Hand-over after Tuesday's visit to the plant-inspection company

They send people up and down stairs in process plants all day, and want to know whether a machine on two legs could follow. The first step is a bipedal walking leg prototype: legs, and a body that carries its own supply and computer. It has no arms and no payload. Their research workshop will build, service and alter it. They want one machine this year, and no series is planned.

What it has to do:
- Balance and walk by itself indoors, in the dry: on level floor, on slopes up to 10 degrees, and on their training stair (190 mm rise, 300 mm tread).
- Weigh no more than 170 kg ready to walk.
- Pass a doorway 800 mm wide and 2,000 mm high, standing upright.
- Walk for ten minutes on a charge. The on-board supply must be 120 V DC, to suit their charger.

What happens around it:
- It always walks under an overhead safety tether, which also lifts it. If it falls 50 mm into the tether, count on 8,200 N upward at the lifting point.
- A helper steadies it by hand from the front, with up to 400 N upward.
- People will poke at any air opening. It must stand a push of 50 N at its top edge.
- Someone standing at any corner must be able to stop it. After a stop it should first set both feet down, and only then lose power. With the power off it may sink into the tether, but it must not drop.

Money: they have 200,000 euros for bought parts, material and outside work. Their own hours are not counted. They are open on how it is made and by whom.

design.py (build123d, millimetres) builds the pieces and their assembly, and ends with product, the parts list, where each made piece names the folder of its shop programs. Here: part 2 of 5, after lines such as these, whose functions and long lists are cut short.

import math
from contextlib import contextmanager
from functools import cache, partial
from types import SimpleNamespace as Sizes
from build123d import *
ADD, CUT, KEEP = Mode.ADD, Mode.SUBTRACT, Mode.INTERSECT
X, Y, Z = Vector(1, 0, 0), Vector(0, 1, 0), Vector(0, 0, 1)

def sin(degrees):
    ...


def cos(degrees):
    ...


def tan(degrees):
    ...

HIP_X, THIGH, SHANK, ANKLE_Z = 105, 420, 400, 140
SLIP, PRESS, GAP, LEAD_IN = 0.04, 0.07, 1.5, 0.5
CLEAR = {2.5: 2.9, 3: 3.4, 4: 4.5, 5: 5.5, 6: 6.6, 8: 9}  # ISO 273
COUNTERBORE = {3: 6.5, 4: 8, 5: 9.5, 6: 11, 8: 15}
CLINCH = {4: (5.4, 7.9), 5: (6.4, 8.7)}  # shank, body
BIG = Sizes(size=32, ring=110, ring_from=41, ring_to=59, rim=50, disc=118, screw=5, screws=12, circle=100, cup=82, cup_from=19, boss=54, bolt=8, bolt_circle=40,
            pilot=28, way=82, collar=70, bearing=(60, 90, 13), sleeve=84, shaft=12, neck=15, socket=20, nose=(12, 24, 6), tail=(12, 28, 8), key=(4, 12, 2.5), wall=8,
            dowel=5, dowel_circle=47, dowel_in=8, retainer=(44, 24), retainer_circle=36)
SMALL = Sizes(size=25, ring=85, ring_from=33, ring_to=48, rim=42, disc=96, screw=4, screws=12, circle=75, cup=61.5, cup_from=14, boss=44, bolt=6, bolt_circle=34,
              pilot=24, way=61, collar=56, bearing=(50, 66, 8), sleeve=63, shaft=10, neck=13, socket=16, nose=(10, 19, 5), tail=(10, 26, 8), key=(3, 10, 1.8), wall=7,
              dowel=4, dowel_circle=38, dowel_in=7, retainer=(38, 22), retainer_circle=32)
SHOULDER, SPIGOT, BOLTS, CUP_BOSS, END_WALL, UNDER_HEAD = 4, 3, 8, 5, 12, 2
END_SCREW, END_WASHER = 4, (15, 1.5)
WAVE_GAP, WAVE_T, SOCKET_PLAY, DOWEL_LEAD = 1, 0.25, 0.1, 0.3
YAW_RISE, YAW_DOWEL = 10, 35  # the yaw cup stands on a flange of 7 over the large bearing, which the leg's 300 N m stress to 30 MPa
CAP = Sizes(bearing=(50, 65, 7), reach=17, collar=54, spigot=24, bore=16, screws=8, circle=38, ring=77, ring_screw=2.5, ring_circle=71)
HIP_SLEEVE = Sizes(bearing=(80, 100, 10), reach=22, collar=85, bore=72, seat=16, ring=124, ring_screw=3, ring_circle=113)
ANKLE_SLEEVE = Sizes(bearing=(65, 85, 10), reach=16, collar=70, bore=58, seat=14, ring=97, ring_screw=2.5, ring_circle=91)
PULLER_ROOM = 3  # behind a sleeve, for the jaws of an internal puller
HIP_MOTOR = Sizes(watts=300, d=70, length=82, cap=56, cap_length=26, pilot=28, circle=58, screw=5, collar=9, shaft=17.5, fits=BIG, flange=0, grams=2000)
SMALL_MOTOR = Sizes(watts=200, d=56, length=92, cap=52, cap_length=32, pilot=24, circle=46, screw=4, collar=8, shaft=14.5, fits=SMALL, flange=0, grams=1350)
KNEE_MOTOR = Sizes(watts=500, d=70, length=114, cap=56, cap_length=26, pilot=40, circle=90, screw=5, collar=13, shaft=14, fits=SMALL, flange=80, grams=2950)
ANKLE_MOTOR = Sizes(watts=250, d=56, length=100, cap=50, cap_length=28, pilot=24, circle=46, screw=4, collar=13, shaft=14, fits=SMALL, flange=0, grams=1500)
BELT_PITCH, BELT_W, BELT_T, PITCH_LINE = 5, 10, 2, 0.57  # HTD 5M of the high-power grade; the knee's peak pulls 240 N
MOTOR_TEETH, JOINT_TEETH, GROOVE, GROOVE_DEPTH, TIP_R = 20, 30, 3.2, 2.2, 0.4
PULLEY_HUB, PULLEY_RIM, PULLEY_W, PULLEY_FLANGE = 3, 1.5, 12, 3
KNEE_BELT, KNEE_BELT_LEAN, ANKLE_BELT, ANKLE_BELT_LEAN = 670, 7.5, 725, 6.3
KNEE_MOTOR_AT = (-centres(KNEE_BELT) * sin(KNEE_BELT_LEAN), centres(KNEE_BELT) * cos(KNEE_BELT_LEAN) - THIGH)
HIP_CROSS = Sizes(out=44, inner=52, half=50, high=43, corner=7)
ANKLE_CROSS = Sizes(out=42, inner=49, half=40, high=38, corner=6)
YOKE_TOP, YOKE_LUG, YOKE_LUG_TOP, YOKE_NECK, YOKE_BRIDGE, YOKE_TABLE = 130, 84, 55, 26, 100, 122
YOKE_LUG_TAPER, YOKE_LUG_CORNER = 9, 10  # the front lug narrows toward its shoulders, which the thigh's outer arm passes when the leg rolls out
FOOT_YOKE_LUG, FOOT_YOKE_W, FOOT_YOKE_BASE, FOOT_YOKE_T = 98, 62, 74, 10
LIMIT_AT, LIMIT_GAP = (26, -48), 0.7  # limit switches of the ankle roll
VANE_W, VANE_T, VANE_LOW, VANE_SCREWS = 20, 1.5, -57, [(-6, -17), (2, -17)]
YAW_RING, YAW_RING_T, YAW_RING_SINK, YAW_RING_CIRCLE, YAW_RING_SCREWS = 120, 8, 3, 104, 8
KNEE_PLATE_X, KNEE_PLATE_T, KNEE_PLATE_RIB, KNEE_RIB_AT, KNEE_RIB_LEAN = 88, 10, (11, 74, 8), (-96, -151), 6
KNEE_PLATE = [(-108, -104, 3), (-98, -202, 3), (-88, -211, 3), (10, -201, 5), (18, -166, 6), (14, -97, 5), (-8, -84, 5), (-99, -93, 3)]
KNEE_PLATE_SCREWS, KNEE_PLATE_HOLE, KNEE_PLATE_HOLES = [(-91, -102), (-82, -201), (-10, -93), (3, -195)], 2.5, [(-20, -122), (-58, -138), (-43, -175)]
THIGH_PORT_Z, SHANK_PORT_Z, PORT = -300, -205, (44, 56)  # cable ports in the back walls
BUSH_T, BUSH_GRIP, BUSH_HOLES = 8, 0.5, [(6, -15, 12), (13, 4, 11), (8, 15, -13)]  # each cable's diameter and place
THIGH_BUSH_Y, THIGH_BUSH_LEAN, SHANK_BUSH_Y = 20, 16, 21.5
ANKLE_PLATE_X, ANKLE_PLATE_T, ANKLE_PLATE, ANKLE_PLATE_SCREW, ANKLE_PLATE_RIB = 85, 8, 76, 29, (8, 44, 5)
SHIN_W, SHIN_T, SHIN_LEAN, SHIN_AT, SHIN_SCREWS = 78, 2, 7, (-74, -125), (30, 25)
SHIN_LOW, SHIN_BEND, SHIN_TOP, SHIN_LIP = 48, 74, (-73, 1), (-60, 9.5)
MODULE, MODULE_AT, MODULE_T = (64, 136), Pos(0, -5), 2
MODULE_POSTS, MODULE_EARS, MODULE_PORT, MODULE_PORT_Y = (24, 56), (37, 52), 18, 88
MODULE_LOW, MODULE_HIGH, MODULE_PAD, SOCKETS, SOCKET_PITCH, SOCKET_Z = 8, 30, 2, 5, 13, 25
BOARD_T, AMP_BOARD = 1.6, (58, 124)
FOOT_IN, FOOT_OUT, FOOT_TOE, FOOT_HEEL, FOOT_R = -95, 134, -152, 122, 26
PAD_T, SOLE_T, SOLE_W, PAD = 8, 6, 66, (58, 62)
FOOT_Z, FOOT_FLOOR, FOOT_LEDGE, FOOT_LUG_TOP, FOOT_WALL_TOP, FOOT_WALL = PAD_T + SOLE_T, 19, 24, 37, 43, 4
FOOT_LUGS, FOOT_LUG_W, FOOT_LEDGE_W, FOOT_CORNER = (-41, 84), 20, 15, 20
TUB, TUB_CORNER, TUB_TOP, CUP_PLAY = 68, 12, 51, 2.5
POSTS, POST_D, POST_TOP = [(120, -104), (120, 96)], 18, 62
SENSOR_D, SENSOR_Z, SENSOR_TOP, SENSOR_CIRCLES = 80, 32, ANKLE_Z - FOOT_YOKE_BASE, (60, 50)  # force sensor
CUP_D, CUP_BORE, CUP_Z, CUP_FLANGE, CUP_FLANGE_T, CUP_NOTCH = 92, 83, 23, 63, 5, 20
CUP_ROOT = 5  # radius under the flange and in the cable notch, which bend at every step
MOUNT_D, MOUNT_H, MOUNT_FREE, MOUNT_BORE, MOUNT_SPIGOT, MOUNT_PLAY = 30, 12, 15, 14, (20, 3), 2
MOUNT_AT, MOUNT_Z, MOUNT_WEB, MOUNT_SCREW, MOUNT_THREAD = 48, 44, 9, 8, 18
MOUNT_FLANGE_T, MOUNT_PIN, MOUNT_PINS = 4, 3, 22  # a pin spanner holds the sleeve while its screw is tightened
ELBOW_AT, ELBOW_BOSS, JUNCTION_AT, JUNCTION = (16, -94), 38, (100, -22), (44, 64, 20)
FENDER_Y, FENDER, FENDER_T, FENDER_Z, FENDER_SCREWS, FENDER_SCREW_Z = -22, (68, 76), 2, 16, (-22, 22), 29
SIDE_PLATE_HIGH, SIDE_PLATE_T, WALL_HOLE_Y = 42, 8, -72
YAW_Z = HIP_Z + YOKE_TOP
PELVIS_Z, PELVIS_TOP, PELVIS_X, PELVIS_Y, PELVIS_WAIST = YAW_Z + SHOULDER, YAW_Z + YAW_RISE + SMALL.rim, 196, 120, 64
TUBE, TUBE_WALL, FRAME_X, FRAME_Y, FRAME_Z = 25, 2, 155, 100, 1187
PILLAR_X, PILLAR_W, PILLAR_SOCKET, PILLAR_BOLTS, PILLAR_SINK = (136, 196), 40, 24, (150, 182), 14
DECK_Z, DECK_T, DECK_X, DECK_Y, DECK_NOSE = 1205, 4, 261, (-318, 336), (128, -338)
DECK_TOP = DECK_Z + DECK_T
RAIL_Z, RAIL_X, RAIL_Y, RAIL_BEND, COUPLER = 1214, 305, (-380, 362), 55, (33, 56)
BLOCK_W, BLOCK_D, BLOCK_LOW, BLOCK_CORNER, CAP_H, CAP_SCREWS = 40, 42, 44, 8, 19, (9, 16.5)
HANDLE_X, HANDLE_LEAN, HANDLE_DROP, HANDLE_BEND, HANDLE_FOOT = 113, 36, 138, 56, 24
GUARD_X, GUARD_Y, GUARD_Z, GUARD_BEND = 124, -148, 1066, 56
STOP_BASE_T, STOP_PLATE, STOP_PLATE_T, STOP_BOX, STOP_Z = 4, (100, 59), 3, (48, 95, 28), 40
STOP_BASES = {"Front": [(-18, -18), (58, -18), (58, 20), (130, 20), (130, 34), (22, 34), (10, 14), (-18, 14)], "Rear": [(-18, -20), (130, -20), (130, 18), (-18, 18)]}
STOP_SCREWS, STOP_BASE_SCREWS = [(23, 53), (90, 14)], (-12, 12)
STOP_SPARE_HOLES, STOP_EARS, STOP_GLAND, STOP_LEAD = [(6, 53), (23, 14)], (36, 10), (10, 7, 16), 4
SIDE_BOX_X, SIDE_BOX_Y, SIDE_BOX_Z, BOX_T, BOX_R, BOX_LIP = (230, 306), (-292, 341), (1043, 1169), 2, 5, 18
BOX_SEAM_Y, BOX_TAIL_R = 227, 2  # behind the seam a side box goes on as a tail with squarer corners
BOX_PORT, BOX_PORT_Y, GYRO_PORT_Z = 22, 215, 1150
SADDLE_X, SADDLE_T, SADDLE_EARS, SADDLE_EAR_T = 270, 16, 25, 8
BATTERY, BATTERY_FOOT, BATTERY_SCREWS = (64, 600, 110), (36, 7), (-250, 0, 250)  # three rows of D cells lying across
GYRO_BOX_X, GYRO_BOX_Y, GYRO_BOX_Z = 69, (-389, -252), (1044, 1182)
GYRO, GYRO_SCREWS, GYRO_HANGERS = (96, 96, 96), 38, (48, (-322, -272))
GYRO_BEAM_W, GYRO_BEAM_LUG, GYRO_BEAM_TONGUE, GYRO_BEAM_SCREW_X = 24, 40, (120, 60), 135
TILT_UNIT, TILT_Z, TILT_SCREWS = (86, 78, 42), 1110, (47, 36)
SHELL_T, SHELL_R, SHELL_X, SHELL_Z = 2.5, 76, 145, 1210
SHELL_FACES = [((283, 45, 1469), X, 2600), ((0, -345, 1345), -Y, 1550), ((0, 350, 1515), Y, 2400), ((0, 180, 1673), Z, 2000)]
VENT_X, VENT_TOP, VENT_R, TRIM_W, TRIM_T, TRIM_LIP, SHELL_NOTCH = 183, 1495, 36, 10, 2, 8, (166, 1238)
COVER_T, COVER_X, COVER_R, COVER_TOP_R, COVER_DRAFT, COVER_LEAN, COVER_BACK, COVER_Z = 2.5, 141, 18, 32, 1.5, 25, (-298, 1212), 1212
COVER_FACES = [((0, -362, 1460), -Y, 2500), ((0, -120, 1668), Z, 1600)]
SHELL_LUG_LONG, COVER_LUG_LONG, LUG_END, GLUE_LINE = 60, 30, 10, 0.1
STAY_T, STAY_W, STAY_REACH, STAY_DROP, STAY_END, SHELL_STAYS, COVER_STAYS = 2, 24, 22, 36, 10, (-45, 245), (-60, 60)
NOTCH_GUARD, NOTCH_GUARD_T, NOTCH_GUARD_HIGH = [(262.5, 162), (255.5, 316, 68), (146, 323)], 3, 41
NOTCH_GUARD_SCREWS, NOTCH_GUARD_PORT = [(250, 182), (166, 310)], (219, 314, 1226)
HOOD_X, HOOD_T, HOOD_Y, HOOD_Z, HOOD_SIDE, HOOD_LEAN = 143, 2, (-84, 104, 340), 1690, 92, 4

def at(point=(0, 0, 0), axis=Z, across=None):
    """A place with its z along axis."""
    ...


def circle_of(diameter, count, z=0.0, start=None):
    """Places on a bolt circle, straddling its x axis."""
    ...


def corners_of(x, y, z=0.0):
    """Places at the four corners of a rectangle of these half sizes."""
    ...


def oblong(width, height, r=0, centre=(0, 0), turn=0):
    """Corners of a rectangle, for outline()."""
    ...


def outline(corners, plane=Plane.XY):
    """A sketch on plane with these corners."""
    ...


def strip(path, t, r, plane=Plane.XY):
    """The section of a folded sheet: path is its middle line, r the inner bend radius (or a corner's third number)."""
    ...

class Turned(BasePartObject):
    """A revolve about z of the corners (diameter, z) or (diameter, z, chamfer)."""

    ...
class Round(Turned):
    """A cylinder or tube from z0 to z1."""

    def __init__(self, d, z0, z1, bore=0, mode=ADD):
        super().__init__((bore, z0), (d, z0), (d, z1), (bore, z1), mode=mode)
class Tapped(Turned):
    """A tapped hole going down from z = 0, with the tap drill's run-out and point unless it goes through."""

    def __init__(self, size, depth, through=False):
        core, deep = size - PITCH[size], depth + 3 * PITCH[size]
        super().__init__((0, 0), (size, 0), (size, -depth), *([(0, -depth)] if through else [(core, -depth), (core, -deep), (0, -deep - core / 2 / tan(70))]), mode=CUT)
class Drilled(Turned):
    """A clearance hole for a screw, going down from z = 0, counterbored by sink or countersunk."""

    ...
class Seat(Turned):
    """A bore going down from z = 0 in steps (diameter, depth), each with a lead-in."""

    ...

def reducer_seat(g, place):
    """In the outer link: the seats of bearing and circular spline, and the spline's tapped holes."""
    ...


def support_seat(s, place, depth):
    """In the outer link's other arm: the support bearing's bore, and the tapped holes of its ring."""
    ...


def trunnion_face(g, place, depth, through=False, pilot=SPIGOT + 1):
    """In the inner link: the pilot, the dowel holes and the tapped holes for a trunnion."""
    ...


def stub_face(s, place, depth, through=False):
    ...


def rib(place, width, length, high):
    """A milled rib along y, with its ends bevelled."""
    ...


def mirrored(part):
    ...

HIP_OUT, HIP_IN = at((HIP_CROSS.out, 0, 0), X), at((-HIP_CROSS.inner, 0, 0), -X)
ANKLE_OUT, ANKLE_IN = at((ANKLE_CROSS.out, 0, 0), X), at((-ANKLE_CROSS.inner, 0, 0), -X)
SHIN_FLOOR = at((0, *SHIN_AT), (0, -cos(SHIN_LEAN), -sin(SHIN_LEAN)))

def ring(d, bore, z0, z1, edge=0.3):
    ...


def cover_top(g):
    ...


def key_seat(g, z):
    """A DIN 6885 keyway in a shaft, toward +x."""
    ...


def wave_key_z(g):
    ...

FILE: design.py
def pulley_key_z(g):
    return cover_top(g) + 8


def belt_shaft(g):
    """From the joint's pulley to the wave generator."""
    start, step, end = g.cup_from - g.nose[2], cover_top(g) - 1, cover_top(g) + PULLEY_HUB + PULLEY_RIM + PULLEY_W - 2
    last = [(g.shaft, step), (SMALL.shaft, step)] if g is BIG else []
    with BuildPart() as part:
        Turned((0, start), (g.shaft, start, LEAD_IN), (g.shaft, g.cup_from), (g.neck, g.cup_from), (g.neck, g.ring_from), (g.shaft, g.ring_from), *last, (SMALL.shaft, end, LEAD_IN), (0, end))
        key_seat(g, wave_key_z(g))
        key_seat(SMALL, pulley_key_z(g))
        with Locations(Pos(Z=end)):
            Tapped(END_SCREW, 10)
    return part.part


@cache
def make_knee_input_shaft():
    return belt_shaft(BIG)


@cache
def make_ankle_input_shaft():
    return belt_shaft(SMALL)


def motor_shaft_key_z(m):
    return m.collar + m.shaft / 2


def key_way_top(g):
    return g.shaft / 2 + g.key[0] - g.key[2] + 0.2


def key_way(g, z0, z1):
    """A DIN 6885 keyway in a hub, toward +x."""
    extrude(outline(oblong(key_way_top(g), g.key[0], 0, (key_way_top(g) / 2, 0)), Plane.XY.offset(z0)), z1 - z0, mode=CUT)


def socket_key_way(g, m):
    """A socket's keyway runs from its mouth to a cross hole beyond the key, into which the broach runs out."""
    relief = g.key[0] + 1
    return Sizes(start=m.collar - END_WALL + WAVE_GAP, end=motor_shaft_key_z(m) - END_WALL + (g.key[1] + relief + 1) / 2, relief=relief)


def socket_shaft(g, m):
    """From the motor inside a cross to the wave generator. Its socket slides on the motor's shaft, and its wall shuts the key in, with 0.2 over it."""
    way, end, bore = socket_key_way(g, m), cover_top(g) - 0.5, g.shaft + SOCKET_PLAY
    floor = m.collar - END_WALL + m.shaft + 3
    with BuildPart() as part:
        Turned((0, floor + bore / 2 / tan(70)), (bore, floor), (bore, way.start, 0.3), (g.socket, way.start, LEAD_IN), (g.socket, floor + 5, LEAD_IN), (g.neck, floor + 5),
               (g.neck, g.ring_from), (g.shaft, g.ring_from), (g.shaft, end, LEAD_IN), (0, end))
        with Locations(at((0, 0, way.end), X)):
            Round(way.relief, 0, g.socket, mode=CUT)
        key_way(g, way.start, way.end)
        key_seat(g, wave_key_z(g))
        with Locations(Pos(Z=end)):
            Tapped(END_SCREW, 10)
    return part.part


@cache
def make_hip_input_shaft():
    return socket_shaft(BIG, HIP_MOTOR)


@cache
def make_roll_input_shaft():
    return socket_shaft(SMALL, SMALL_MOTOR)


def tip_d(teeth):
    return teeth * BELT_PITCH / math.pi - 2 * PITCH_LINE


def pulley(teeth):
    """For an HTD 5M belt; the inner flange is part of it."""
    d, foot, top = tip_d(teeth), PULLEY_HUB + PULLEY_RIM, PULLEY_HUB + PULLEY_RIM + PULLEY_W
    with BuildPart() as part:
        Turned((0, 0), (15, 0, 0.3), (15, PULLEY_HUB), (round(d + 5), PULLEY_HUB), (round(d + 5), foot, 0.3), (0, foot))
        with BuildSketch(Plane.XY.offset(foot)) as toothed:
            Circle(d / 2)
            with PolarLocations(d / 2 - GROOVE_DEPTH + GROOVE, teeth):
                SlotOverall(2 * GROOVE, GROOVE, mode=CUT)
            fillet([v for v in toothed.vertices() if math.hypot(v.X, v.Y) > d / 2 - 0.01], TIP_R)
        extrude(amount=PULLEY_W)
        Turned((0, 0), (SMALL.shaft + 0.6, 0), (SMALL.shaft, 0.3), (SMALL.shaft, top - 0.3), (SMALL.shaft + 0.6, top), (0, top), mode=CUT)
        key_way(SMALL, 0, top)
    return part.part


@cache
def make_joint_pulley():
    return pulley(JOINT_TEETH)


@cache
def make_motor_pulley():
    return pulley(MOTOR_TEETH)


def pulley_flange(teeth, holes):
    with BuildPart() as part:
        d, pilot = round(tip_d(teeth) + 5), SMALL.shaft - 0.1
        Turned((CLEAR[END_SCREW], -1.5), (pilot, -1.5, 0.3), (pilot, 0), (d, 0, 0.3), (d, PULLEY_FLANGE, LEAD_IN), (CLEAR[END_SCREW], PULLEY_FLANGE))
        if holes:
            with PolarLocations(d * 0.3, holes):
                Hole(3, PULLEY_FLANGE + 1)
    return part.part


@cache
def make_joint_pulley_flange():
    return pulley_flange(JOINT_TEETH, 8)


@cache
def make_motor_pulley_flange():
    return pulley_flange(MOTOR_TEETH, 0)


# ================================================================ crosses and yokes, milled
HIP_REAR, HIP_FRONT = at((0, HIP_CROSS.half, 0), Y), at((0, -HIP_CROSS.half, 0), -Y)
ANKLE_REAR, ANKLE_FRONT = at((0, ANKLE_CROSS.half, 0), Y), at((0, -ANKLE_CROSS.half, 0), -Y)


def motor_room(g, m, s, drive, mouth, length):
    """In a cross: the motor's bore, its screws through the end wall, and the seat of the sleeve."""
    with Locations(mouth):
        Seat((s.bearing[0], s.seat + PULLER_ROOM), (s.bore, length - END_WALL))
    trunnion_face(g, drive, END_WALL, True, END_WALL)
    with Locations(*[drive * p for p in circle_of(m.circle, 4)]):
        Drilled(m.screw, END_WALL, m.screw + 1)


@cache
def make_hip_cross():
    c = HIP_CROSS
    with BuildPart() as cross:
        extrude(outline(oblong(2 * c.half, 2 * c.high, c.corner), Plane.YZ.offset(-c.inner)), c.inner + c.out)
        motor_room(BIG, HIP_MOTOR, HIP_SLEEVE, HIP_OUT, HIP_IN, c.inner + c.out)
        trunnion_face(BIG, HIP_REAR, 24, True)
        stub_face(CAP, HIP_FRONT, 22, True)
    return cross.part


@cache
def make_ankle_cross():
    c = ANKLE_CROSS
    with BuildPart() as cross:
        extrude(outline(oblong(2 * c.half, 2 * c.high, c.corner), Plane.YZ.offset(-c.inner)), c.inner + c.out)
        motor_room(SMALL, SMALL_MOTOR, ANKLE_SLEEVE, ANKLE_REAR, ANKLE_FRONT, 2 * c.half)
        trunnion_face(SMALL, ANKLE_OUT, 21, True)
        stub_face(CAP, ANKLE_IN, 10)
        with Locations(*[turn * p for p in vane_screws() for turn in (Location(), Rot(Y=180))]):  # on both faces: the right leg's cross lies the other way up
            Tapped(3, 11, through=True)
    return cross.part


def vane_screws(under=0):
    return [at((x, y, -ANKLE_CROSS.high - under), -Z) for x, y in VANE_SCREWS]


@cache
def make_limit_vane():
    y, z = VANE_T / 2 - ANKLE_CROSS.half, -ANKLE_CROSS.high - VANE_T / 2
    with BuildPart() as vane:
        extrude(strip([(y, VANE_LOW), (y, z), (VANE_SCREWS[0][1] + 5, z)], VANE_T, VANE_T, Plane.YZ), VANE_W / 2, both=True)
        with Locations(*vane_screws(VANE_T)):
            Drilled(3, VANE_T)
    return vane.part


def across_x(corners):
    """Keeps what lies inside this side view."""
    extrude(outline(corners, Plane.YZ), 100, both=True, mode=KEEP)


@cache
def make_hip_yoke():
    front, gap, rear, r, neck = -HIP_CROSS.half - CAP.reach, HIP_CROSS.half + GAP, HIP_CROSS.half + BIG.rim, YOKE_LUG / 2, YOKE_NECK / 2
    low, high = (r / cos(YOKE_LUG_TAPER) - z * tan(YOKE_LUG_TAPER) for z in (-r, YOKE_LUG_TOP))
    stem = [(neck, 30), (neck, YOKE_BRIDGE + 4, 12), (38, YOKE_TABLE - 4), (38, YOKE_TABLE), (-38, YOKE_TABLE), (-38, YOKE_TABLE - 4), (-neck, YOKE_BRIDGE + 4, 12), (-neck, 30)]
    with BuildPart() as yoke:
        with BuildSketch(Plane.XZ) as front_view:
            add(outline([(low, -r, r), (high, YOKE_LUG_TOP, YOKE_LUG_CORNER), (-high, YOKE_LUG_TOP, YOKE_LUG_CORNER), (-low, -r, r)]))
            add(outline(stem))
            fillet([v for v in front_view.vertices() if abs(abs(v.X) - neck) < 0.01 and v.Y < 70], 12)
        extrude(amount=-front)
        with BuildSketch(Plane.XZ) as rear_view:
            Circle(BIG.disc / 2)
            add(outline(stem))
            fillet([v for v in rear_view.vertices() if abs(abs(v.X) - neck) < 0.01 and v.Y < 70], 12)
        extrude(amount=-rear)
        across_x([(front, -70), (front, YOKE_LUG_TOP + 9), (-54, YOKE_BRIDGE), (-42, YOKE_TABLE + 1), (46, YOKE_TABLE + 1), (rear, 72), (rear, -70), (gap, -70), (gap, 76, 12), (34, YOKE_BRIDGE, 12),
                  (-30, YOKE_BRIDGE, 12), (-gap + 8, 80, 12), (-gap, 60, 12), (-gap, -70)])
        Turned((0, YOKE_TABLE), (BIG.collar, YOKE_TABLE), (BIG.collar, YOKE_TOP), (0, YOKE_TOP))
        trunnion_face(SMALL, at((0, 0, YOKE_TOP)), 13)
        reducer_seat(BIG, HIP_REAR)
        support_seat(CAP, HIP_FRONT, 20)
    return yoke.part


def limit_switch_places():
    """In the front lug: the vane under the cross covers one of them from 18 degrees of roll, either way."""
    return [at((x, -ANKLE_CROSS.half - ANKLE_SLEEVE.reach, LIMIT_AT[1]), -Y) for x in (-LIMIT_AT[0], LIMIT_AT[0])]


def sensor_screws(z):
    """They go up through the force sensor into the yoke, so that the foot comes off with the ankle left whole."""
    return [p * Rot(X=180) for p in circle_of(SENSOR_CIRCLES[1], 4, z)]


def cup_screws(z):
    return [p * Rot(X=180) for p in circle_of(SENSOR_CIRCLES[0], 4, z, 0)]


@cache
def make_foot_yoke():
    front, gap, rear, half, low = -ANKLE_CROSS.half - ANKLE_SLEEVE.reach, ANKLE_CROSS.half + GAP, ANKLE_CROSS.half + SMALL.rim, FOOT_YOKE_W / 2, -FOOT_YOKE_BASE
    with BuildPart() as yoke:
        for d, length in ((FOOT_YOKE_LUG, -front), (SMALL.disc, -rear)):
            with BuildSketch(Plane.XZ) as view:
                Circle(d / 2)
                Rectangle(FOOT_YOKE_W, FOOT_YOKE_BASE, align=(Align.CENTER, Align.MAX))
                fillet([v for v in view.vertices() if abs(abs(v.X) - half) < 0.01 and v.Y > low + 1], 12)
            extrude(amount=length)
        across_x([(front, 60), (front, low + 8), (front + 8, low), (rear - 26, low), (rear, low + 22), (rear, 60), (gap, 60), (gap, low + FOOT_YOKE_T, 9), (-gap, low + FOOT_YOKE_T, 9), (-gap, 60)])
        with Locations(*sensor_screws(low)):
            Tapped(6, FOOT_YOKE_T, through=True)
        with Locations(at((0, 0, low), -Z)):
            Seat((20, FOOT_YOKE_T))
        reducer_seat(SMALL, ANKLE_REAR)
        support_seat(ANKLE_SLEEVE, ANKLE_FRONT, 20)
        with Locations(*limit_switch_places()):
            Tapped(5, ANKLE_SLEEVE.reach, through=True)
    return yoke.part


# ================================================================ motor plates: slots along the belt take up its slack
def knee_motor_place():
    return at((KNEE_PLATE_X, *KNEE_MOTOR_AT), X, (0, cos(KNEE_BELT_LEAN), sin(KNEE_BELT_LEAN)))


KNEE_RIB = at((KNEE_PLATE_X + KNEE_PLATE_T, *KNEE_RIB_AT), X, (0, cos(KNEE_RIB_LEAN), sin(KNEE_RIB_LEAN)))
ANKLE_RIB = Pos(5 - ANKLE_PLATE / 2, 0, ANKLE_PLATE_T)


@cache
def make_left_knee_motor_plate():
    motor, top = knee_motor_place(), KNEE_PLATE_X + KNEE_PLATE_T
    with BuildPart() as plate:
        extrude(outline(KNEE_PLATE, Plane.YZ.offset(KNEE_PLATE_X)), KNEE_PLATE_T)
        rib(KNEE_RIB, *KNEE_PLATE_RIB)
        with BuildSketch(Plane.YZ.offset(top)):
            with Locations(*KNEE_PLATE_SCREWS):
                SlotOverall(CLEAR[5] + 3, CLEAR[5], 90 + KNEE_BELT_LEAN)
            with Locations(*KNEE_PLATE_HOLES):
                Circle(KNEE_PLATE_HOLE / 2)
        extrude(amount=-KNEE_PLATE_T, mode=CUT)
        with Locations(motor * Rot(X=180)):
            Seat((KNEE_MOTOR.pilot, 3), (24, KNEE_PLATE_T))
        with Locations(*[motor * p for p in circle_of(KNEE_MOTOR.circle, 4, KNEE_PLATE_T)]):
            Drilled(KNEE_MOTOR.screw, KNEE_PLATE_T)
    return plate.part


@cache
def make_right_knee_motor_plate():
    return mirrored(make_left_knee_motor_plate())


@cache
def make_ankle_motor_plate():
    with BuildPart() as plate:
        extrude(outline(oblong(ANKLE_PLATE, ANKLE_PLATE, 6)), ANKLE_PLATE_T)
        rib(ANKLE_RIB, *ANKLE_PLATE_RIB)
        with BuildSketch():
            with Locations(*corners_of(ANKLE_PLATE_SCREW, ANKLE_PLATE_SCREW)):
                SlotOverall(CLEAR[4] + 3, CLEAR[4], 90)
        extrude(amount=ANKLE_PLATE_T, mode=CUT)
        with Locations(Rot(X=180)):
            Seat((ANKLE_MOTOR.pilot, ANKLE_PLATE_T))
        with Locations(*circle_of(ANKLE_MOTOR.circle, 4, ANKLE_PLATE_T)):
            Drilled(ANKLE_MOTOR.screw, ANKLE_PLATE_T, 4)
    return plate.part


# ================================================================ shin cover, cable bush and thigh module
@cache
def make_shin_cover():
    def along(s):
        return SHIN_AT[0] - s * sin(SHIN_LEAN) - SHIN_T / 2 * cos(SHIN_LEAN), SHIN_AT[1] + s * cos(SHIN_LEAN) - SHIN_T / 2 * sin(SHIN_LEAN)

    with BuildPart() as cover:
        extrude(strip([along(-SHIN_LOW), (*along(SHIN_BEND), 90), SHIN_TOP, SHIN_LIP], SHIN_T, 3, Plane.YZ), SHIN_W / 2, both=True)
        with Locations(*[SHIN_FLOOR * p for p in corners_of(*SHIN_SCREWS, SHIN_T)]):
            Drilled(3, SHIN_T, countersunk=True)
    return cover.part


def bush_places(side=1):
    """In the ports of thigh and shank; the right leg's lie the other way round."""
    return (at((0, THIGH_BUSH_Y, THIGH_PORT_Z), Vector(0, cos(THIGH_BUSH_LEAN), -sin(THIGH_BUSH_LEAN)) * side, X * side), at((0, SHANK_BUSH_Y, SHANK_PORT_Z), Y * side, X * side))


@cache
def make_cable_bush():
    """Grips the three cables at one end of the knee's loop; each is pushed in by its slit."""
    with BuildPart() as bush:
        with BuildSketch():
            RectangleRounded(PORT[0], PORT[1] - 1, 2)
            for d, x, y in BUSH_HOLES:
                with Locations((x, y)):
                    Circle((d - BUSH_GRIP) / 2, mode=CUT)
                with Locations((x, y + math.copysign(10, y))):
                    Rectangle(1.5, 20, mode=CUT)
        extrude(amount=BUSH_T / 2, both=True)
    return bush.part


@cache
def make_module_base():
    w, h = MODULE[0] / 2, MODULE[1] / 2
    side = [(MODULE_EARS[0] + 5, -h + 2, 4), (MODULE_EARS[0] + 5, -28, 4), (w, -28, 2)]
    side += [(x, -y, r) for x, y, r in side[::-1]]
    with BuildPart() as base:
        extrude(outline(side + [(-x, y, r) for x, y, r in side[::-1]]), MODULE_T)
        with Locations(*corners_of(*MODULE_EARS, MODULE_T)):
            Drilled(3, MODULE_T)
        with Locations(*[p * Rot(X=180) for p in corners_of(*MODULE_POSTS)]):
            Drilled(3, MODULE_T, countersunk=True)
    return base.part


MODULE_BOARD_Z = MODULE_T + MODULE_LOW
MODULE_LID_Z = MODULE_BOARD_Z + BOARD_T + MODULE_HIGH


def socket_places():
    return [at((SOCKET_PITCH * (k - (SOCKETS - 1) / 2), end * MODULE[1] / 2, SOCKET_Z), Y * end) for end in (1, -1) for k in range(SOCKETS)]


@cache
def make_module_lid():
    h, top = (MODULE[1] - MODULE_T) / 2, MODULE_LID_Z + MODULE_T / 2
    with BuildPart() as lid:
        extrude(strip([(-h, 6), (-h, top), (h, top), (h, 6)], MODULE_T, 2, Plane.YZ), MODULE[0] / 2, both=True)
        with Locations(*corners_of(*MODULE_POSTS, MODULE_LID_Z + MODULE_T)):
            Drilled(3, MODULE_T, countersunk=True)
        with Locations(*socket_places()):
            Round(5, -MODULE_T, 0, mode=CUT)
    return lid.part


@cache
def make_module_pad():
    with BuildPart() as pad:
        extrude(outline(oblong(MODULE[0], MODULE[1] - 8, 1), Plane.XY.offset(MODULE_LID_Z + MODULE_T)), MODULE_PAD)
    return pad.part


@cache
def make_amplifier_board():
    with BuildPart() as board:
        extrude(outline(oblong(*AMP_BOARD, 2)), BOARD_T)
        with Locations(*corners_of(*MODULE_POSTS)):
            Hole(1.6, 2 * BOARD_T)
    return board.part


# ================================================================ foot
def foot_wall():
    c, toe, heel = FOOT_CORNER, FOOT_TOE + FOOT_LEDGE_W, FOOT_HEEL - 4
    x0, x1 = FOOT_IN, FOOT_OUT
    return [(x0 + c, toe, 4), (x1 - c, toe, 4), (x1, toe + c, 4), (x1, heel - c, 4), (x1 - c, heel, 4), (x0 + c, heel, 4), (x0, heel - c, 4), (x0, toe + c, 4)]


def octagon(half, corner, r):
    return [(half * i - corner * a, half * j - corner * b, r) for i, j, a, b in ((1, -1, 1, 0), (1, -1, 0, -1), (1, 1, 0, 1), (1, 1, 1, 0), (-1, 1, -1, 0), (-1, 1, 0, 1), (-1, -1, 0, -1), (-1, -1, -1, 0))]


def wall_holes(x, ys=tuple(FENDER_Y + y for y in FENDER_SCREWS)):
    """In the foot's inner or outer wall; unless ys says otherwise, those of the fender and the side plate."""
    return [at((x, y, FENDER_SCREW_Z), X * x) for y in ys]


def junction_screws():
    return [Pos(JUNCTION_AT[0], JUNCTION_AT[1] + y, ELBOW_BOSS) for y in (-26, 26)]


@cache
def make_left_foot():
    x0, x1, y0, y1 = FOOT_IN + FOOT_WALL, FOOT_OUT - FOOT_WALL, FOOT_TOE + FOOT_LEDGE_W + FOOT_WALL, FOOT_HEEL - 4 - FOOT_WALL
    c, t, e = FOOT_CORNER - 2, TUB, ELBOW_AT[0]
    pockets = [[(x0 + c, y0), (x1 - c - 8, y0), (x1 - c - 8, y0 + 22), (t - 14, -t), (e + 20, -t), (e + 20, -t - 44), (e - 20, -t - 44), (e - 20, -t), (-t + 22, -t), (x0 + c - 6, y0 + 16)],
               [(x0, y0 + c), (-t, -t - 4), (-t, t + 4), (x0, y1 - c)],
               [(x0 + c, y1), (-t + 12, t), (t - 12, t), (x1 - c - 8, y1 - 20), (x1 - c - 8, y1)],
               [(t + 4, -t + 2), (x1 - 14, y0 + 44), (x1, y0 + 44), (x1, JUNCTION_AT[1] - 34), (t, JUNCTION_AT[1] - 34)],
               [(t, JUNCTION_AT[1] + 34), (x1, JUNCTION_AT[1] + 34), (x1, y1 - 34), (x1 - 16, y1 - 34), (t, t - 6)]]
    with BuildPart() as foot:
        extrude(outline(oblong(FOOT_OUT - FOOT_IN, FOOT_HEEL - FOOT_TOE, FOOT_R, ((FOOT_IN + FOOT_OUT) / 2, (FOOT_TOE + FOOT_HEEL) / 2)), Plane.XY.offset(FOOT_Z)), FOOT_LEDGE - FOOT_Z)
        extrude(outline(foot_wall(), Plane.XY.offset(FOOT_LEDGE)), FOOT_WALL_TOP - FOOT_LEDGE)
        for x in FOOT_LUGS:
            w, back = FOOT_LUG_W / 2, FOOT_TOE + FOOT_LEDGE_W
            extrude(outline([(x - w, FOOT_TOE), (x + w, FOOT_TOE), (x + w, back, 5), (x + w + 6, back), (x + w + 6, back + 2), (x - w - 6, back + 2), (x - w - 6, back), (x - w, back, 5)], Plane.XY.offset(FOOT_LEDGE)), FOOT_LUG_TOP - FOOT_LEDGE)
        extrude(outline(octagon(TUB, TUB_CORNER, 4), Plane.XY.offset(FOOT_WALL_TOP)), TUB_TOP - FOOT_WALL_TOP)
        for pocket in pockets:
            extrude(outline([(x, y, 4.5) for x, y in pocket], Plane.XY.offset(FOOT_FLOOR)), FOOT_WALL_TOP - FOOT_FLOOR, mode=CUT)
        extrude(outline(oblong(x1 - t, 90, 4.5, ((x1 + t) / 2, JUNCTION_AT[1])), Plane.XY.offset(ELBOW_BOSS)), FOOT_WALL_TOP - ELBOW_BOSS, mode=CUT)
        with Locations(Pos(Z=TUB_TOP)):
            Seat((CUP_D + 2 * CUP_PLAY, TUB_TOP - FOOT_FLOOR))
        extrude(outline(oblong(CUP_NOTCH, 50, 0, (0, -TUB + 10)), Plane.XY.offset(FOOT_WALL_TOP)), 20, mode=CUT)
        with Locations(*corners_of(MOUNT_AT, MOUNT_AT)):
            Round(MOUNT_D + 2 * MOUNT_PLAY, MOUNT_Z, TUB_TOP, mode=CUT)
            Round(MOUNT_SPIGOT[0], FOOT_Z, MOUNT_Z, mode=CUT)
            Round(MOUNT_D + 2 * MOUNT_PLAY, FOOT_Z, MOUNT_Z - MOUNT_WEB, mode=CUT)
        with Locations(*sensor_screws(FOOT_Z)):
            Round(COUNTERBORE[6], FOOT_Z - FOOT_FLOOR, 0, mode=CUT)
        with Locations(*[Pos(*p, FOOT_WALL_TOP) for p in POSTS]):
            Tapped(6, 10)
        with Locations(Pos(*ELBOW_AT, FOOT_WALL_TOP)):
            Tapped(8, 10)
        with Locations(*junction_screws(), *[at((x, FOOT_TOE, FOOT_Z + 16), -Y) for x in FOOT_LUGS]):
            Tapped(4, 8)
        with Locations(*wall_holes(FOOT_OUT)):
            Tapped(4, 11)
        with Locations(*wall_holes(FOOT_IN), *wall_holes(FOOT_IN, [WALL_HOLE_Y]), *wall_holes(FOOT_OUT, [WALL_HOLE_Y])):
            Tapped(3, FOOT_WALL + 1, through=True)
    return foot.part


@cache
def make_right_foot():
    return mirrored(make_left_foot())


@cache
def make_sensor_cup():
    flange = MOUNT_Z + MOUNT_H
    with BuildPart() as cup:
        Turned((0, CUP_Z), (CUP_D, CUP_Z), (CUP_D, flange), (0, flange))
        extrude(outline(octagon(CUP_FLANGE, 8, 4), Plane.XY.offset(flange)), CUP_FLANGE_T)
        fillet([e for e in cup.edges().filter_by(GeomType.CIRCLE).filter_by_position(Axis.Z, flange, flange) if math.isclose(e.radius, CUP_D / 2)], CUP_ROOT)
        with Locations(Pos(Z=flange + CUP_FLANGE_T)):
            Seat((CUP_BORE, flange + CUP_FLANGE_T - SENSOR_Z))
        extrude(outline(oblong(CUP_NOTCH, 30, CUP_ROOT, (0, FOOT_WALL_TOP + 15)), Plane.XZ.offset(CUP_D / 2)), 20, both=True, mode=CUT)
        with Locations(*corners_of(MOUNT_AT, MOUNT_AT, flange + CUP_FLANGE_T)):
            Drilled(MOUNT_SCREW, CUP_FLANGE_T)
        with Locations(*cup_screws(CUP_Z)):
            Drilled(6, SENSOR_Z - CUP_Z, 4.5)
        with Locations(*sensor_screws(CUP_Z)):
            Round(COUNTERBORE[6], CUP_Z - SENSOR_Z, 0, mode=CUT)
    return cup.part


@cache
def make_mount_sleeve():
    """Drawn on the upper face of its flange. It is screwed hard to the cup, so its length sets the squeeze of both bushes."""
    long, d = 2 * MOUNT_H + MOUNT_WEB, MOUNT_BORE - SLIP
    with BuildPart() as sleeve:
        Turned((0, -MOUNT_FLANGE_T), (MOUNT_D, -MOUNT_FLANGE_T, LEAD_IN), (MOUNT_D, 0, LEAD_IN), (d, 0), (d, long, LEAD_IN), (0, long))
        with Locations(Pos(Z=long)):
            Tapped(MOUNT_SCREW, MOUNT_THREAD)
        with Locations(*circle_of(MOUNT_PINS, 2)):
            Round(MOUNT_PIN, -MOUNT_FLANGE_T, 0, mode=CUT)
    return sleeve.part


@cache
def make_foot_post():
    high = POST_TOP - FOOT_WALL_TOP
    with BuildPart() as post:
        Turned((0, 0), (POST_D, 0, 0.3), (POST_D, high, 1), (0, high))
        with Locations(Pos(Z=high)):
            Drilled(6, high, 7)
    return post.part


@cache
def make_sole_strip():
    with BuildPart() as sole:
        long = (FOOT_HEEL - FOOT_TOE) / 2
        extrude(outline([(-SOLE_W, -long, 8), (0, -long, FOOT_R), (0, long, FOOT_R), (-SOLE_W, long, 8)]), SOLE_T)
    return sole.part


@cache
def make_sole_pad():
    with BuildPart() as pad:
        extrude(outline(oblong(*PAD, 22)), PAD_T)
    return pad.part


def wall_plate(high, t, low, screw):
    """Screwed to a side wall of the foot, with its lower edge at the height low."""
    w = FENDER[0] / 2
    with BuildPart() as plate:
        extrude(outline([(-w, 0, 3), (w, 0, 3), (w, high - 12, 4), (w - 10, high, 4), (10 - w, high, 4), (-w, high - 12, 4)]), t)
        with Locations(*[Pos(y, FENDER_SCREW_Z - low, t) for y in FENDER_SCREWS]):
            Drilled(screw, t, countersunk=True)
    return plate.part


@cache
def make_fender():
    return wall_plate(FENDER[1], FENDER_T, FENDER_Z, 3)


@cache
def make_side_plate():
    return wall_plate(SIDE_PLATE_HIGH, SIDE_PLATE_T, FOOT_Z, 4)


# ================================================================ pelvis and frame
def yaw_place(side):
    return at((side * HIP_X, 0, YAW_Z))

@cache
def make_pelvis():
    x0, y0 = PILLAR_X[0] - 6, FRAME_Y - PILLAR_W / 2
    half = [(x0 - 40, -PELVIS_WAIST, 14), (x0, -PELVIS_Y, 6), (PELVIS_X, -PELVIS_Y, 6), (PELVIS_X, -y0 + 6, 6), (PELVIS_X - 24, -44, 14)]
    half += [(x, -y, r) for x, y, r in half[::-1]]
    with BuildPart() as pelvis:
        extrude(outline(half + [(-x, y, r) for x, y, r in half[::-1]], Plane.XY.offset(PELVIS_Z)), PELVIS_TOP - PELVIS_Z)
        extrude(outline(oblong(84, 2 * PELVIS_WAIST - 24, 12), Plane.XY.offset(PELVIS_Z + 8)), PELVIS_TOP - PELVIS_Z, mode=CUT)
        for side in (1, -1):
            yaw = yaw_place(side)
            with Locations(yaw * Pos(Z=SHOULDER) * Rot(X=180)):
                Seat((BIG.bearing[1], BIG.bearing[2]), (BIG.way, SMALL.cup_from + YAW_RISE + 2 - SHOULDER))
            with Locations(yaw * Pos(Z=YAW_RISE + SMALL.rim)):
                Seat((SMALL.ring, SMALL.rim - SMALL.ring_from), (SMALL.bearing[1], SMALL.rim - SMALL.cup_from))
            with Locations(*[yaw * p for p in circle_of(SMALL.circle, SMALL.screws, YAW_RISE + SMALL.ring_from)]):
                Tapped(SMALL.screw, 2.4 * SMALL.screw)
            with Locations(*[yaw * p * Rot(X=180) for p in circle_of(YAW_RING_CIRCLE, YAW_RING_SCREWS, SHOULDER)]):
                Tapped(5, 12)
        with Locations(*[p * Rot(X=180) for x in PILLAR_BOLTS for p in corners_of(x, FRAME_Y, PELVIS_Z)]):
            Drilled(8, PELVIS_TOP - PELVIS_Z, PILLAR_SINK)
    return pelvis.part


@cache
def make_pillar():
    """Drawn about the middle of its width, at its true x and height."""
    x0, x1 = PILLAR_X
    with BuildPart() as pillar:
        extrude(outline(oblong(x1 - x0, DECK_Z - PELVIS_TOP, 0, ((x0 + x1) / 2, (DECK_Z + PELVIS_TOP) / 2)), Plane.XZ), PILLAR_W / 2, both=True)
        extrude(outline(oblong(x1 - x0 - 22, 28, 9, ((x0 + x1) / 2, PELVIS_TOP + 39)), Plane.XZ), PILLAR_W / 2, both=True, mode=CUT)
        with Locations(at((FRAME_X, PILLAR_W / 2, FRAME_Z), Y)):
            Seat((TUBE + 0.1, PILLAR_W))
        with Locations(at((x1, 0, FRAME_Z), X)):
            Seat((TUBE + 0.1, PILLAR_SOCKET))
        with Locations(*[at((x, 0, PELVIS_TOP), -Z) for x in PILLAR_BOLTS]):
            Tapped(8, 18)
        with Locations(*[Pos(x, 0, DECK_Z) for x in (FRAME_X, x1 - PILLAR_SOCKET / 2)]):
            Tapped(6, 8, through=True)
        with Locations(*deck_screws()):
            Tapped(5, 13)
    return pillar.part


def deck_screws():
    return [Pos(FRAME_X + 19, y, DECK_Z) for y in (-15.5, 15.5)]


def tube(length):
    with BuildPart() as part:
        Round(TUBE, 0, length, TUBE - 2 * TUBE_WALL)
    return part.part


LONG_TUBE, CROSS_TUBE = RAIL_Y[1] - RAIL_Y[0] + BLOCK_D, RAIL_X + BLOCK_D / 2 - PILLAR_X[1] + PILLAR_SOCKET


@cache
def make_long_tube():
    return tube(LONG_TUBE)


@cache
def make_cross_tube():
    return tube(CROSS_TUBE)


def bent_tube(corners, bend):
    with BuildPart() as part:
        with BuildLine() as path:
            FilletPolyline(*corners, radius=bend)
        with BuildSketch(Plane(corners[0], z_dir=Vector(corners[1]) - Vector(corners[0]))):
            Circle(TUBE / 2)
            Circle(TUBE / 2 - TUBE_WALL, mode=CUT)
        sweep(path=path.line)
    return part.part


RAIL_HALF, RAIL_MID = (RAIL_Y[1] - RAIL_Y[0]) / 2, (RAIL_Y[1] + RAIL_Y[0]) / 2
RAIL_PATH = [(0.5, -RAIL_HALF), (RAIL_X, -RAIL_HALF), (RAIL_X, RAIL_HALF), (0.5, RAIL_HALF)]
HANDLE_PATH = [(-HANDLE_X, -HANDLE_FOOT), (-HANDLE_X, -HANDLE_DROP), (HANDLE_X, -HANDLE_DROP), (HANDLE_X, -HANDLE_FOOT)]
GUARD_PATH = [(-GUARD_X, 0), (-GUARD_X, GUARD_Z - DECK_Z), (GUARD_X, GUARD_Z - DECK_Z), (GUARD_X, 0)]


@cache
def make_rail_half():
    return bent_tube(RAIL_PATH, RAIL_BEND)


@cache
def make_handle():
    return bent_tube(HANDLE_PATH, HANDLE_BEND)


@cache
def make_pelvis_guard():
    return bent_tube(GUARD_PATH, GUARD_BEND)


@cache
def make_rail_coupler():
    with BuildPart() as coupler:
        add(ring(COUPLER[0], TUBE + 0.1, -COUPLER[1] / 2, COUPLER[1] / 2, LEAD_IN))
        with Locations(*[at((COUPLER[0] / 2, 0, z), X) for z in (-14, 14)]):
            Tapped(4, 5, through=True)
    return coupler.part


def rail_seat():
    """Clamp pieces are drawn about the rail's axis, which runs along x; their halves stand 1 apart."""
    with Locations(at(axis=X)):
        Round(TUBE, -BLOCK_W, BLOCK_W, mode=CUT)


@cache
def make_rail_block():
    w, c = BLOCK_W / 2, BLOCK_CORNER
    with BuildPart() as block:
        extrude(outline([(-w, -0.5), (-w, c - BLOCK_LOW), (c - w, -BLOCK_LOW), (w - c, -BLOCK_LOW), (w, c - BLOCK_LOW), (w, -0.5)], Plane.XZ), BLOCK_D / 2, both=True)
        rail_seat()
        with Locations(at((0, BLOCK_D / 2, FRAME_Z - RAIL_Z), Y)):
            Seat((TUBE + 0.1, BLOCK_D))
        with Locations(at((w, 0, FRAME_Z - RAIL_Z), X)):
            Tapped(6, w - TUBE / 2 + 2, through=True)
        with Locations(*corners_of(*CAP_SCREWS, -0.5)):
            Tapped(4, 9)
    return block.part


@cache
def make_rail_cap():
    d = BLOCK_D / 2
    with BuildPart() as cap:
        extrude(outline([(-d, 0.5), (d, 0.5), (d, CAP_H - 10), (d - 10, CAP_H), (10 - d, CAP_H), (-d, CAP_H - 10)], Plane.YZ), BLOCK_W / 2, both=True)
        rail_seat()
        with Locations(*corners_of(*CAP_SCREWS, CAP_H)):
            Drilled(4, CAP_H, CAP_H - 10.5)
        with Locations(*[Pos(x, 0, CAP_H) for x in STOP_BASE_SCREWS]):
            Tapped(4, CAP_H - TUBE / 2 + 1, through=True)
    return cap.part


@cache
def make_handle_clamp():
    d, low = BLOCK_D / 2, Vector(-sin(HANDLE_LEAN), -cos(HANDLE_LEAN)) * HANDLE_FOOT
    along = Vector(cos(HANDLE_LEAN), -sin(HANDLE_LEAN))
    a, b = low - along * 15, low + along * 17
    with BuildPart() as clamp:
        extrude(outline([(d, -0.5), (-d, -0.5), (a.X, a.Y), (b.X, b.Y), (d, -16)], Plane.YZ), BLOCK_W / 2, both=True)
        rail_seat()
        with Locations(*corners_of(*CAP_SCREWS, -0.5)):
            Tapped(4, 7)
    return clamp.part


@cache
def make_saddle():
    low, r = SIDE_BOX_Z[1] - FRAME_Z, TUBE / 2 + 4.5
    with BuildPart() as saddle:
        e = SADDLE_EARS + 7
        extrude(outline([(-e, low), (e, low), (e, low + SADDLE_EAR_T), (r, low + SADDLE_EAR_T, 3.2), (r, r + 2, 10), (-r, r + 2, 10), (-r, low + SADDLE_EAR_T, 3.2), (-e, low + SADDLE_EAR_T)], Plane.YZ), SADDLE_T / 2, both=True)
        with Locations(at((SADDLE_T / 2, 0, 0), X)):
            Seat((TUBE + 0.1, SADDLE_T))
        with Locations(*[Pos(0, y, low + SADDLE_EAR_T) for y in (-SADDLE_EARS, SADDLE_EARS)]):
            Drilled(5, SADDLE_EAR_T)
        with Locations(Pos(Z=r + 2)):
            Tapped(5, 8, through=True)
    return saddle.part


# ================================================================ stop buttons: drawn from the middle of a rail cap's top, y pointing inward
def stop_base(end):
    with BuildPart() as base:
        extrude(outline([(*corner, 3) for corner in STOP_BASES[end]]), STOP_BASE_T)
        with Locations(*[Pos(x, 0, STOP_BASE_T) for x in STOP_BASE_SCREWS]):
            Drilled(4, STOP_BASE_T)
    return base.part


@cache
def make_front_stop_base():
    return stop_base("Front")


@cache
def make_rear_stop_base():
    return stop_base("Rear")


@cache
def make_stop_plate():
    w, h = STOP_PLATE
    with BuildPart() as plate:
        extrude(outline([(0, 0), (w, 0), (w, 20, 3), (w - 39, h, 3), (0, h, 3)]), STOP_PLATE_T)
        with Locations(*[Pos(*p, STOP_PLATE_T) for p in STOP_SCREWS]):
            Drilled(3, STOP_PLATE_T)
        with Locations(*STOP_SPARE_HOLES):
            Round(3, 0, STOP_PLATE_T, mode=CUT)
    return plate.part


# ================================================================ battery boxes and gyro box
BOX_MID = ((SIDE_BOX_X[0] + SIDE_BOX_X[1]) / 2, (SIDE_BOX_Y[0] + SIDE_BOX_Y[1]) / 2, (SIDE_BOX_Z[0] + SIDE_BOX_Z[1]) / 2)
BOX_LONG, BOX_HIGH = SIDE_BOX_Y[1] - SIDE_BOX_Y[0] - 2 * BOX_T, SIDE_BOX_Z[1] - SIDE_BOX_Z[0]


def box_lid_screws():
    return [at((SIDE_BOX_X[0] + BOX_LIP - 7, BOX_MID[1] + y, z), Z * way) for z, way in zip(SIDE_BOX_Z, (-1, 1)) for y in (-270, 270)]


def battery_screws():
    return [at((BATTERY_X, BOX_MID[1] + y, SIDE_BOX_Z[0]), -Z) for y in BATTERY_SCREWS]


BATTERY_X = SIDE_BOX_X[1] - BOX_T - 3 - BATTERY[0] / 2


def side_box(y0, y1, bend):
    """A length of the channel, with the holes that fall in it."""
    (x0, x1), (z0, z1), t = SIDE_BOX_X, SIDE_BOX_Z, BOX_T / 2
    with BuildPart() as box:
        extrude(strip([(x0, z0 + t), (x1 - t, z0 + t), (x1 - t, z1 - t), (x0, z1 - t)], BOX_T, bend, Plane.XZ.offset(-(y0 + y1) / 2)), (y1 - y0) / 2, both=True)
        with Locations(*[Pos(SADDLE_X, j * FRAME_Y + y, z1) for j in (1, -1) for y in (-SADDLE_EARS, SADDLE_EARS)]):
            Round(CLINCH[5][0], -BOX_T, 0, mode=CUT)
        with Locations(*battery_screws()):
            Drilled(6, BOX_T)
        with Locations(*box_lid_screws()):
            Drilled(3, BOX_T)
    return box.part


@cache
def make_left_side_box():
    return side_box(SIDE_BOX_Y[0] + BOX_T, BOX_SEAM_Y, BOX_R)


@cache
def make_right_side_box():
    return mirrored(make_left_side_box())


@cache
def make_left_box_tail():
    return side_box(BOX_SEAM_Y, SIDE_BOX_Y[1] - BOX_T, BOX_TAIL_R)


@cache
def make_right_box_tail():
    return mirrored(make_left_box_tail())


@cache
def make_side_box_end():
    with BuildPart() as end:
        extrude(outline(oblong(SIDE_BOX_X[1] - SIDE_BOX_X[0], BOX_HIGH, BOX_R + BOX_T)), BOX_T)
    return end.part


@cache
def make_side_box_lid():
    """Drawn about the middle of its outer face."""
    h, t = BOX_HIGH / 2 - 1.5 * BOX_T, BOX_T / 2
    with BuildPart() as lid:
        extrude(strip([(BOX_LIP, -h), (t, -h), (t, h), (BOX_LIP, h)], BOX_T, BOX_T, Plane.XZ), BOX_LONG / 2 - 1, both=True)
        with Locations(*[Pos(BOX_LIP - 7, y) for y in (-270, 270)]):
            Round(2.2, -BOX_HIGH, BOX_HIGH, mode=CUT)
        with Locations(*[at((0, y, 0), X) for y in (-BOX_PORT_Y, BOX_PORT_Y)]):
            Round(BOX_PORT, 0, BOX_T, mode=CUT)
    return lid.part


GYRO_MID = (0, (GYRO_BOX_Y[0] + GYRO_BOX_Y[1]) / 2, GYRO_BOX_Z[0] + BOX_T)


def gyro_cover_screws():
    return [at((side * GYRO_BOX_X, GYRO_MID[1] + y, z), X * side) for side in (1, -1) for y, z in ((-40, GYRO_BOX_Z[1] - 13), (40, GYRO_BOX_Z[0] + 13))]


def tilt_place():
    """On the left side of the gyro box, which leaves room for fingers behind the handle."""
    return at((GYRO_BOX_X, GYRO_MID[1], TILT_Z), X)


def tilt_screws():
    return [tilt_place() * p for p in corners_of(*TILT_SCREWS)]


@cache
def make_gyro_chassis():
    (y0, y1), (z0, z1), t, x = GYRO_BOX_Y, GYRO_BOX_Z, BOX_T / 2, GYRO_BOX_X - 1.5 * BOX_T
    y0 += 2 * BOX_T + 1
    with BuildPart() as chassis:
        extrude(strip([(y0, z0 + t), (y1 - t, z0 + t), (y1 - t, z1 - t), (y0, z1 - t)], BOX_T, BOX_T, Plane.YZ), x - t - BOX_T, both=True)
        for z, lip in ((z0 + t, BOX_LIP + 1), (z1 - t, -BOX_LIP - 1)):
            extrude(strip([(-x, z + lip), (-x, z), (x, z), (x, z + lip)], BOX_T, BOX_T, Plane.XZ.offset(-y0)), -(y1 - y0 - 8))
        with Locations(*gyro_cover_screws()):
            Round(2.2, -2 * BOX_T, 0, mode=CUT)
        with Locations(*[Pos(GYRO_MID) * p for p in corners_of(GYRO_SCREWS, GYRO_SCREWS)]):
            Drilled(5, BOX_T)
        with Locations(*gyro_hangers(z1)):
            Round(CLINCH[5][0], -BOX_T, 0, mode=CUT)
        with Locations(at((0, y1, GYRO_PORT_Z), Y)):
            Round(BOX_PORT, -BOX_T, 0, mode=CUT)
    return chassis.part


@cache
def make_gyro_cover():
    (y0, y1), (z0, z1), t = GYRO_BOX_Y, GYRO_BOX_Z, BOX_T / 2
    with BuildPart() as cover:
        extrude(strip([(t - GYRO_BOX_X, y1), (t - GYRO_BOX_X, y0 + t), (GYRO_BOX_X - t, y0 + t), (GYRO_BOX_X - t, y1)], BOX_T, BOX_T, Plane.XY.offset(z0)), z1 - z0)
        with Locations(*gyro_cover_screws()):
            Drilled(3, BOX_T)
        with Locations(*tilt_screws()):
            Round(2.2, -BOX_T, 0, mode=CUT)
    return cover.part


def gyro_hangers(z):
    return [Pos(x, y, z) for x in (-GYRO_HANGERS[0], GYRO_HANGERS[0]) for y in GYRO_HANGERS[1]]


def gyro_beam_screws(z, x=GYRO_BEAM_SCREW_X):
    return [Pos(side * x, GYRO_HANGERS[1][1], z) for side in (1, -1)]


@cache
def make_gyro_beam():
    """Slides onto both long tubes, and carries the gyro box and the deck's nose."""
    y, low, (wide, long) = GYRO_HANGERS[1][1], GYRO_BOX_Z[1], GYRO_BEAM_TONGUE
    end, back, front, under = FRAME_X + GYRO_BEAM_LUG / 2, y + GYRO_BEAM_W / 2, y - GYRO_BEAM_W / 2, FRAME_Z - GYRO_BEAM_LUG / 2
    half = [(wide / 2, y - long, 8), (wide / 2, front, 12), (end, front), (end, back)]
    with BuildPart() as beam:
        extrude(outline(half + [(-x, *rest) for x, *rest in half[::-1]], Plane.XY.offset(low)), DECK_Z - low)
        for side in (1, -1):
            extrude(outline(oblong(GYRO_BEAM_LUG, GYRO_BEAM_W, 0, (side * FRAME_X, y)), Plane.XY.offset(under)), low - under)
        extrude(outline(oblong(wide - 2 * GYRO_BEAM_W, long - GYRO_BEAM_W, 10, (0, y - long / 2)), Plane.XY.offset(low)), DECK_Z - low, mode=CUT)
        with Locations(*[at((side * FRAME_X, back, FRAME_Z), Y) for side in (1, -1)]):
            Seat((TUBE + 0.1, GYRO_BEAM_W))
        with Locations(*[p * Rot(X=180) for p in gyro_beam_screws(under, FRAME_X)]):
            Tapped(6, (GYRO_BEAM_LUG - TUBE) / 2 + 2, through=True)
        with Locations(*gyro_beam_screws(DECK_Z)):
            Tapped(5, 14)
        with Locations(*gyro_hangers(DECK_Z)):
            Drilled(5, DECK_Z - low)
    return beam.part


def ball(face, less=0):
    summit, way, radius = face
    centre = Vector(summit) - way * radius
    return Solid.make_sphere(radius - less, Plane(centre, x_dir=-way, z_dir=way.cross(Vector(1, 2, 3))))


def on_ball(face, less=0, **known):
    """The place on a crowned face at two given coordinates, with z along its normal."""
    summit, way, radius = face
    centre = Vector(summit) - way * radius
    off = Vector(*[known[c] - v if c in known else 0 for c, v in zip("xyz", centre)])
    normal = (off + way * math.sqrt(radius**2 - off.length**2)) / radius
    return at(centre + normal * (radius - less), normal, Z.cross(normal))


# The covers' tops are screwed to stays on the hoods. A stay is drawn about the screw in its foot, with x up and z away from the hood.
HOOD_TOP = Plane((0, HOOD_Y[1] - 0.5 - HOOD_SIDE * sin(HOOD_LEAN), HOOD_Z), X, (0, -sin(HOOD_LEAN), cos(HOOD_LEAN))).location
HOOD_FRONT = HOOD_TOP * at((0, 6 + HOOD_Y[0] - HOOD_Y[1], 0), -Y, Z)


def stays(face, t, wall, offsets):
    """Under a crowned face of thickness t, on a wall whose x points up: their places, at offsets along the wall, and the lean, top and cover screw of each."""
    summit, way, radius = face
    centre, inside = Plane(wall).to_local_coords(Vector(summit) - way * radius), radius - t - GLUE_LINE
    lean = math.degrees(math.asin((STAY_REACH - centre.Z) / inside))
    arm, top = inside * cos(lean) - STAY_DROP, at((STAY_DROP, 0, STAY_REACH), (cos(lean), 0, sin(lean)), Y)
    places = [wall * Pos(centre.X, centre.Y) * Rot(Z=math.degrees(math.asin((offset - centre.Y) / arm))) * Pos(X=arm) for offset in offsets]
    return Sizes(places=places, lean=lean, top=top, screws=[p * top * Pos(Z=GLUE_LINE + t) for p in places])


SHELL_STAY = stays(SHELL_FACES[3], SHELL_T, at((HOOD_X, 0, 0), X, Z), [-y for y in SHELL_STAYS])
COVER_STAY = stays(COVER_FACES[1], COVER_T, HOOD_FRONT, COVER_STAYS)


def stay(s):
    t, middle = STAY_T / 2, (s.top * Pos(Z=-STAY_T / 2)).position
    along = lambda z: (middle.X - (z - middle.Z) * tan(s.lean), z)
    with BuildPart() as part:
        extrude(strip([(-STAY_END, t), along(t), along(STAY_REACH + STAY_END)], STAY_T, STAY_T, Plane.XZ), STAY_W / 2, both=True)
        with Locations(Pos(Z=STAY_T)):
            Drilled(4, STAY_T)
        with Locations(s.top):
            Round(CLINCH[4][0], -STAY_T, 0, mode=CUT)
    return part.part


@cache
def make_shell_stay():
    return stay(SHELL_STAY)


@cache
def make_cover_stay():
    return stay(COVER_STAY)


@cache
def shell_form(less=0):
    """The left shell as a solid, running past its lower and inner edges."""
    with BuildPart() as form:
        extrude(outline(oblong(900, 600, 0, (0, SHELL_Z + 270)), Plane.YZ.offset(SHELL_X - 30)), 200)
        for face in SHELL_FACES:
            add(ball(face, less), mode=KEEP)
        balls = form.faces().filter_by(GeomType.SPHERE)
        fillet([e for e in form.edges() if sum(any(e.is_same(k) for k in f.edges()) for f in balls) == 2], SHELL_R - less)
    return form.part


def vent_outline(more=0):
    return [(SHELL_X - 10, SHELL_Z - 10), (VENT_X + more, SHELL_Z - 10), (VENT_X + more, VENT_TOP + more, VENT_R + more), (SHELL_X - 10, VENT_TOP + more)]


def shell_notch():
    """Lets the rear stop button's lead out."""
    y, z = SHELL_NOTCH
    return [(y, SHELL_Z - 30), (400, SHELL_Z - 30), (400, z), (y, z, 12)]


@cache
def make_left_shell():
    with BuildPart() as shell:
        add(shell_form())
        add(shell_form(SHELL_T), mode=CUT)
        split(bisect_by=Plane.YZ.offset(SHELL_X))
        split(bisect_by=Plane.XY.offset(SHELL_Z))
        extrude(outline(vent_outline(TRIM_T + 0.5), Plane.XZ.offset(250)), 150, mode=CUT)
        extrude(outline(shell_notch(), Plane.YZ), 300, mode=CUT)
        with Locations(*SHELL_STAY.screws):
            Round(CLEAR[4], -SHELL_T - 1, 1, mode=CUT)
    return shell.part


@cache
def make_right_shell():
    return mirrored(make_left_shell())


@cache
def make_left_notch_guard():
    """Stands on the deck behind the shell's notch, and keeps fingers from the drive boards."""
    deck, (side, rear) = Plane.XY.offset(DECK_TOP), NOTCH_GUARD_SCREWS
    with BuildPart() as guard:
        extrude(strip(NOTCH_GUARD, NOTCH_GUARD_T, 0, deck), NOTCH_GUARD_HIGH)
        for size, centre in (((20, 16), (side[0] + 2, side[1])), ((16, 20), (rear[0], rear[1] + 2))):
            extrude(outline(oblong(*size, 0, centre), deck), NOTCH_GUARD_T)
        with Locations(*[(*p, DECK_TOP + NOTCH_GUARD_T) for p in NOTCH_GUARD_SCREWS]):
            Drilled(4, NOTCH_GUARD_T)
        with Locations(at(NOTCH_GUARD_PORT, Y)):
            Round(2 * STOP_LEAD, -8, 8, mode=CUT)
    return guard.part


@cache
def make_right_notch_guard():
    return mirrored(make_left_notch_guard())


@cache
def make_left_vent_trim():
    front = Plane.XZ.offset(250)
    with BuildPart() as flange:
        add(shell_form())
        extrude(outline(vent_outline(TRIM_T), front), 150, mode=CUT)
    with BuildPart() as trim:
        extrude(outline(vent_outline(TRIM_W), front), 150)
        extrude(outline(vent_outline(), front), 150, mode=CUT)
        add(shell_form(-TRIM_T), mode=KEEP)
        add([shell_form(TRIM_LIP), flange.part], mode=CUT)
        split(bisect_by=Plane.YZ.offset(SHELL_X))
        split(bisect_by=Plane.XY.offset(SHELL_Z))
    return trim.part


@cache
def make_right_vent_trim():
    return mirrored(make_left_vent_trim())


COVER_PULL = Vector(0, -cos(COVER_LEAN), sin(COVER_LEAN))
COVER_TRIM = Plane((0, *COVER_BACK), X, COVER_PULL)
COVER_END = on_ball(COVER_FACES[0], x=0, z=COVER_Z).position


def cover_side(side, less=0):
    """The plane of a side wall, looking outward."""
    normal = X * (side * cos(COVER_DRAFT)) + COVER_PULL * sin(COVER_DRAFT)
    return Plane(Vector(side * COVER_X, *COVER_BACK) - normal * less, COVER_TRIM.y_dir, normal)
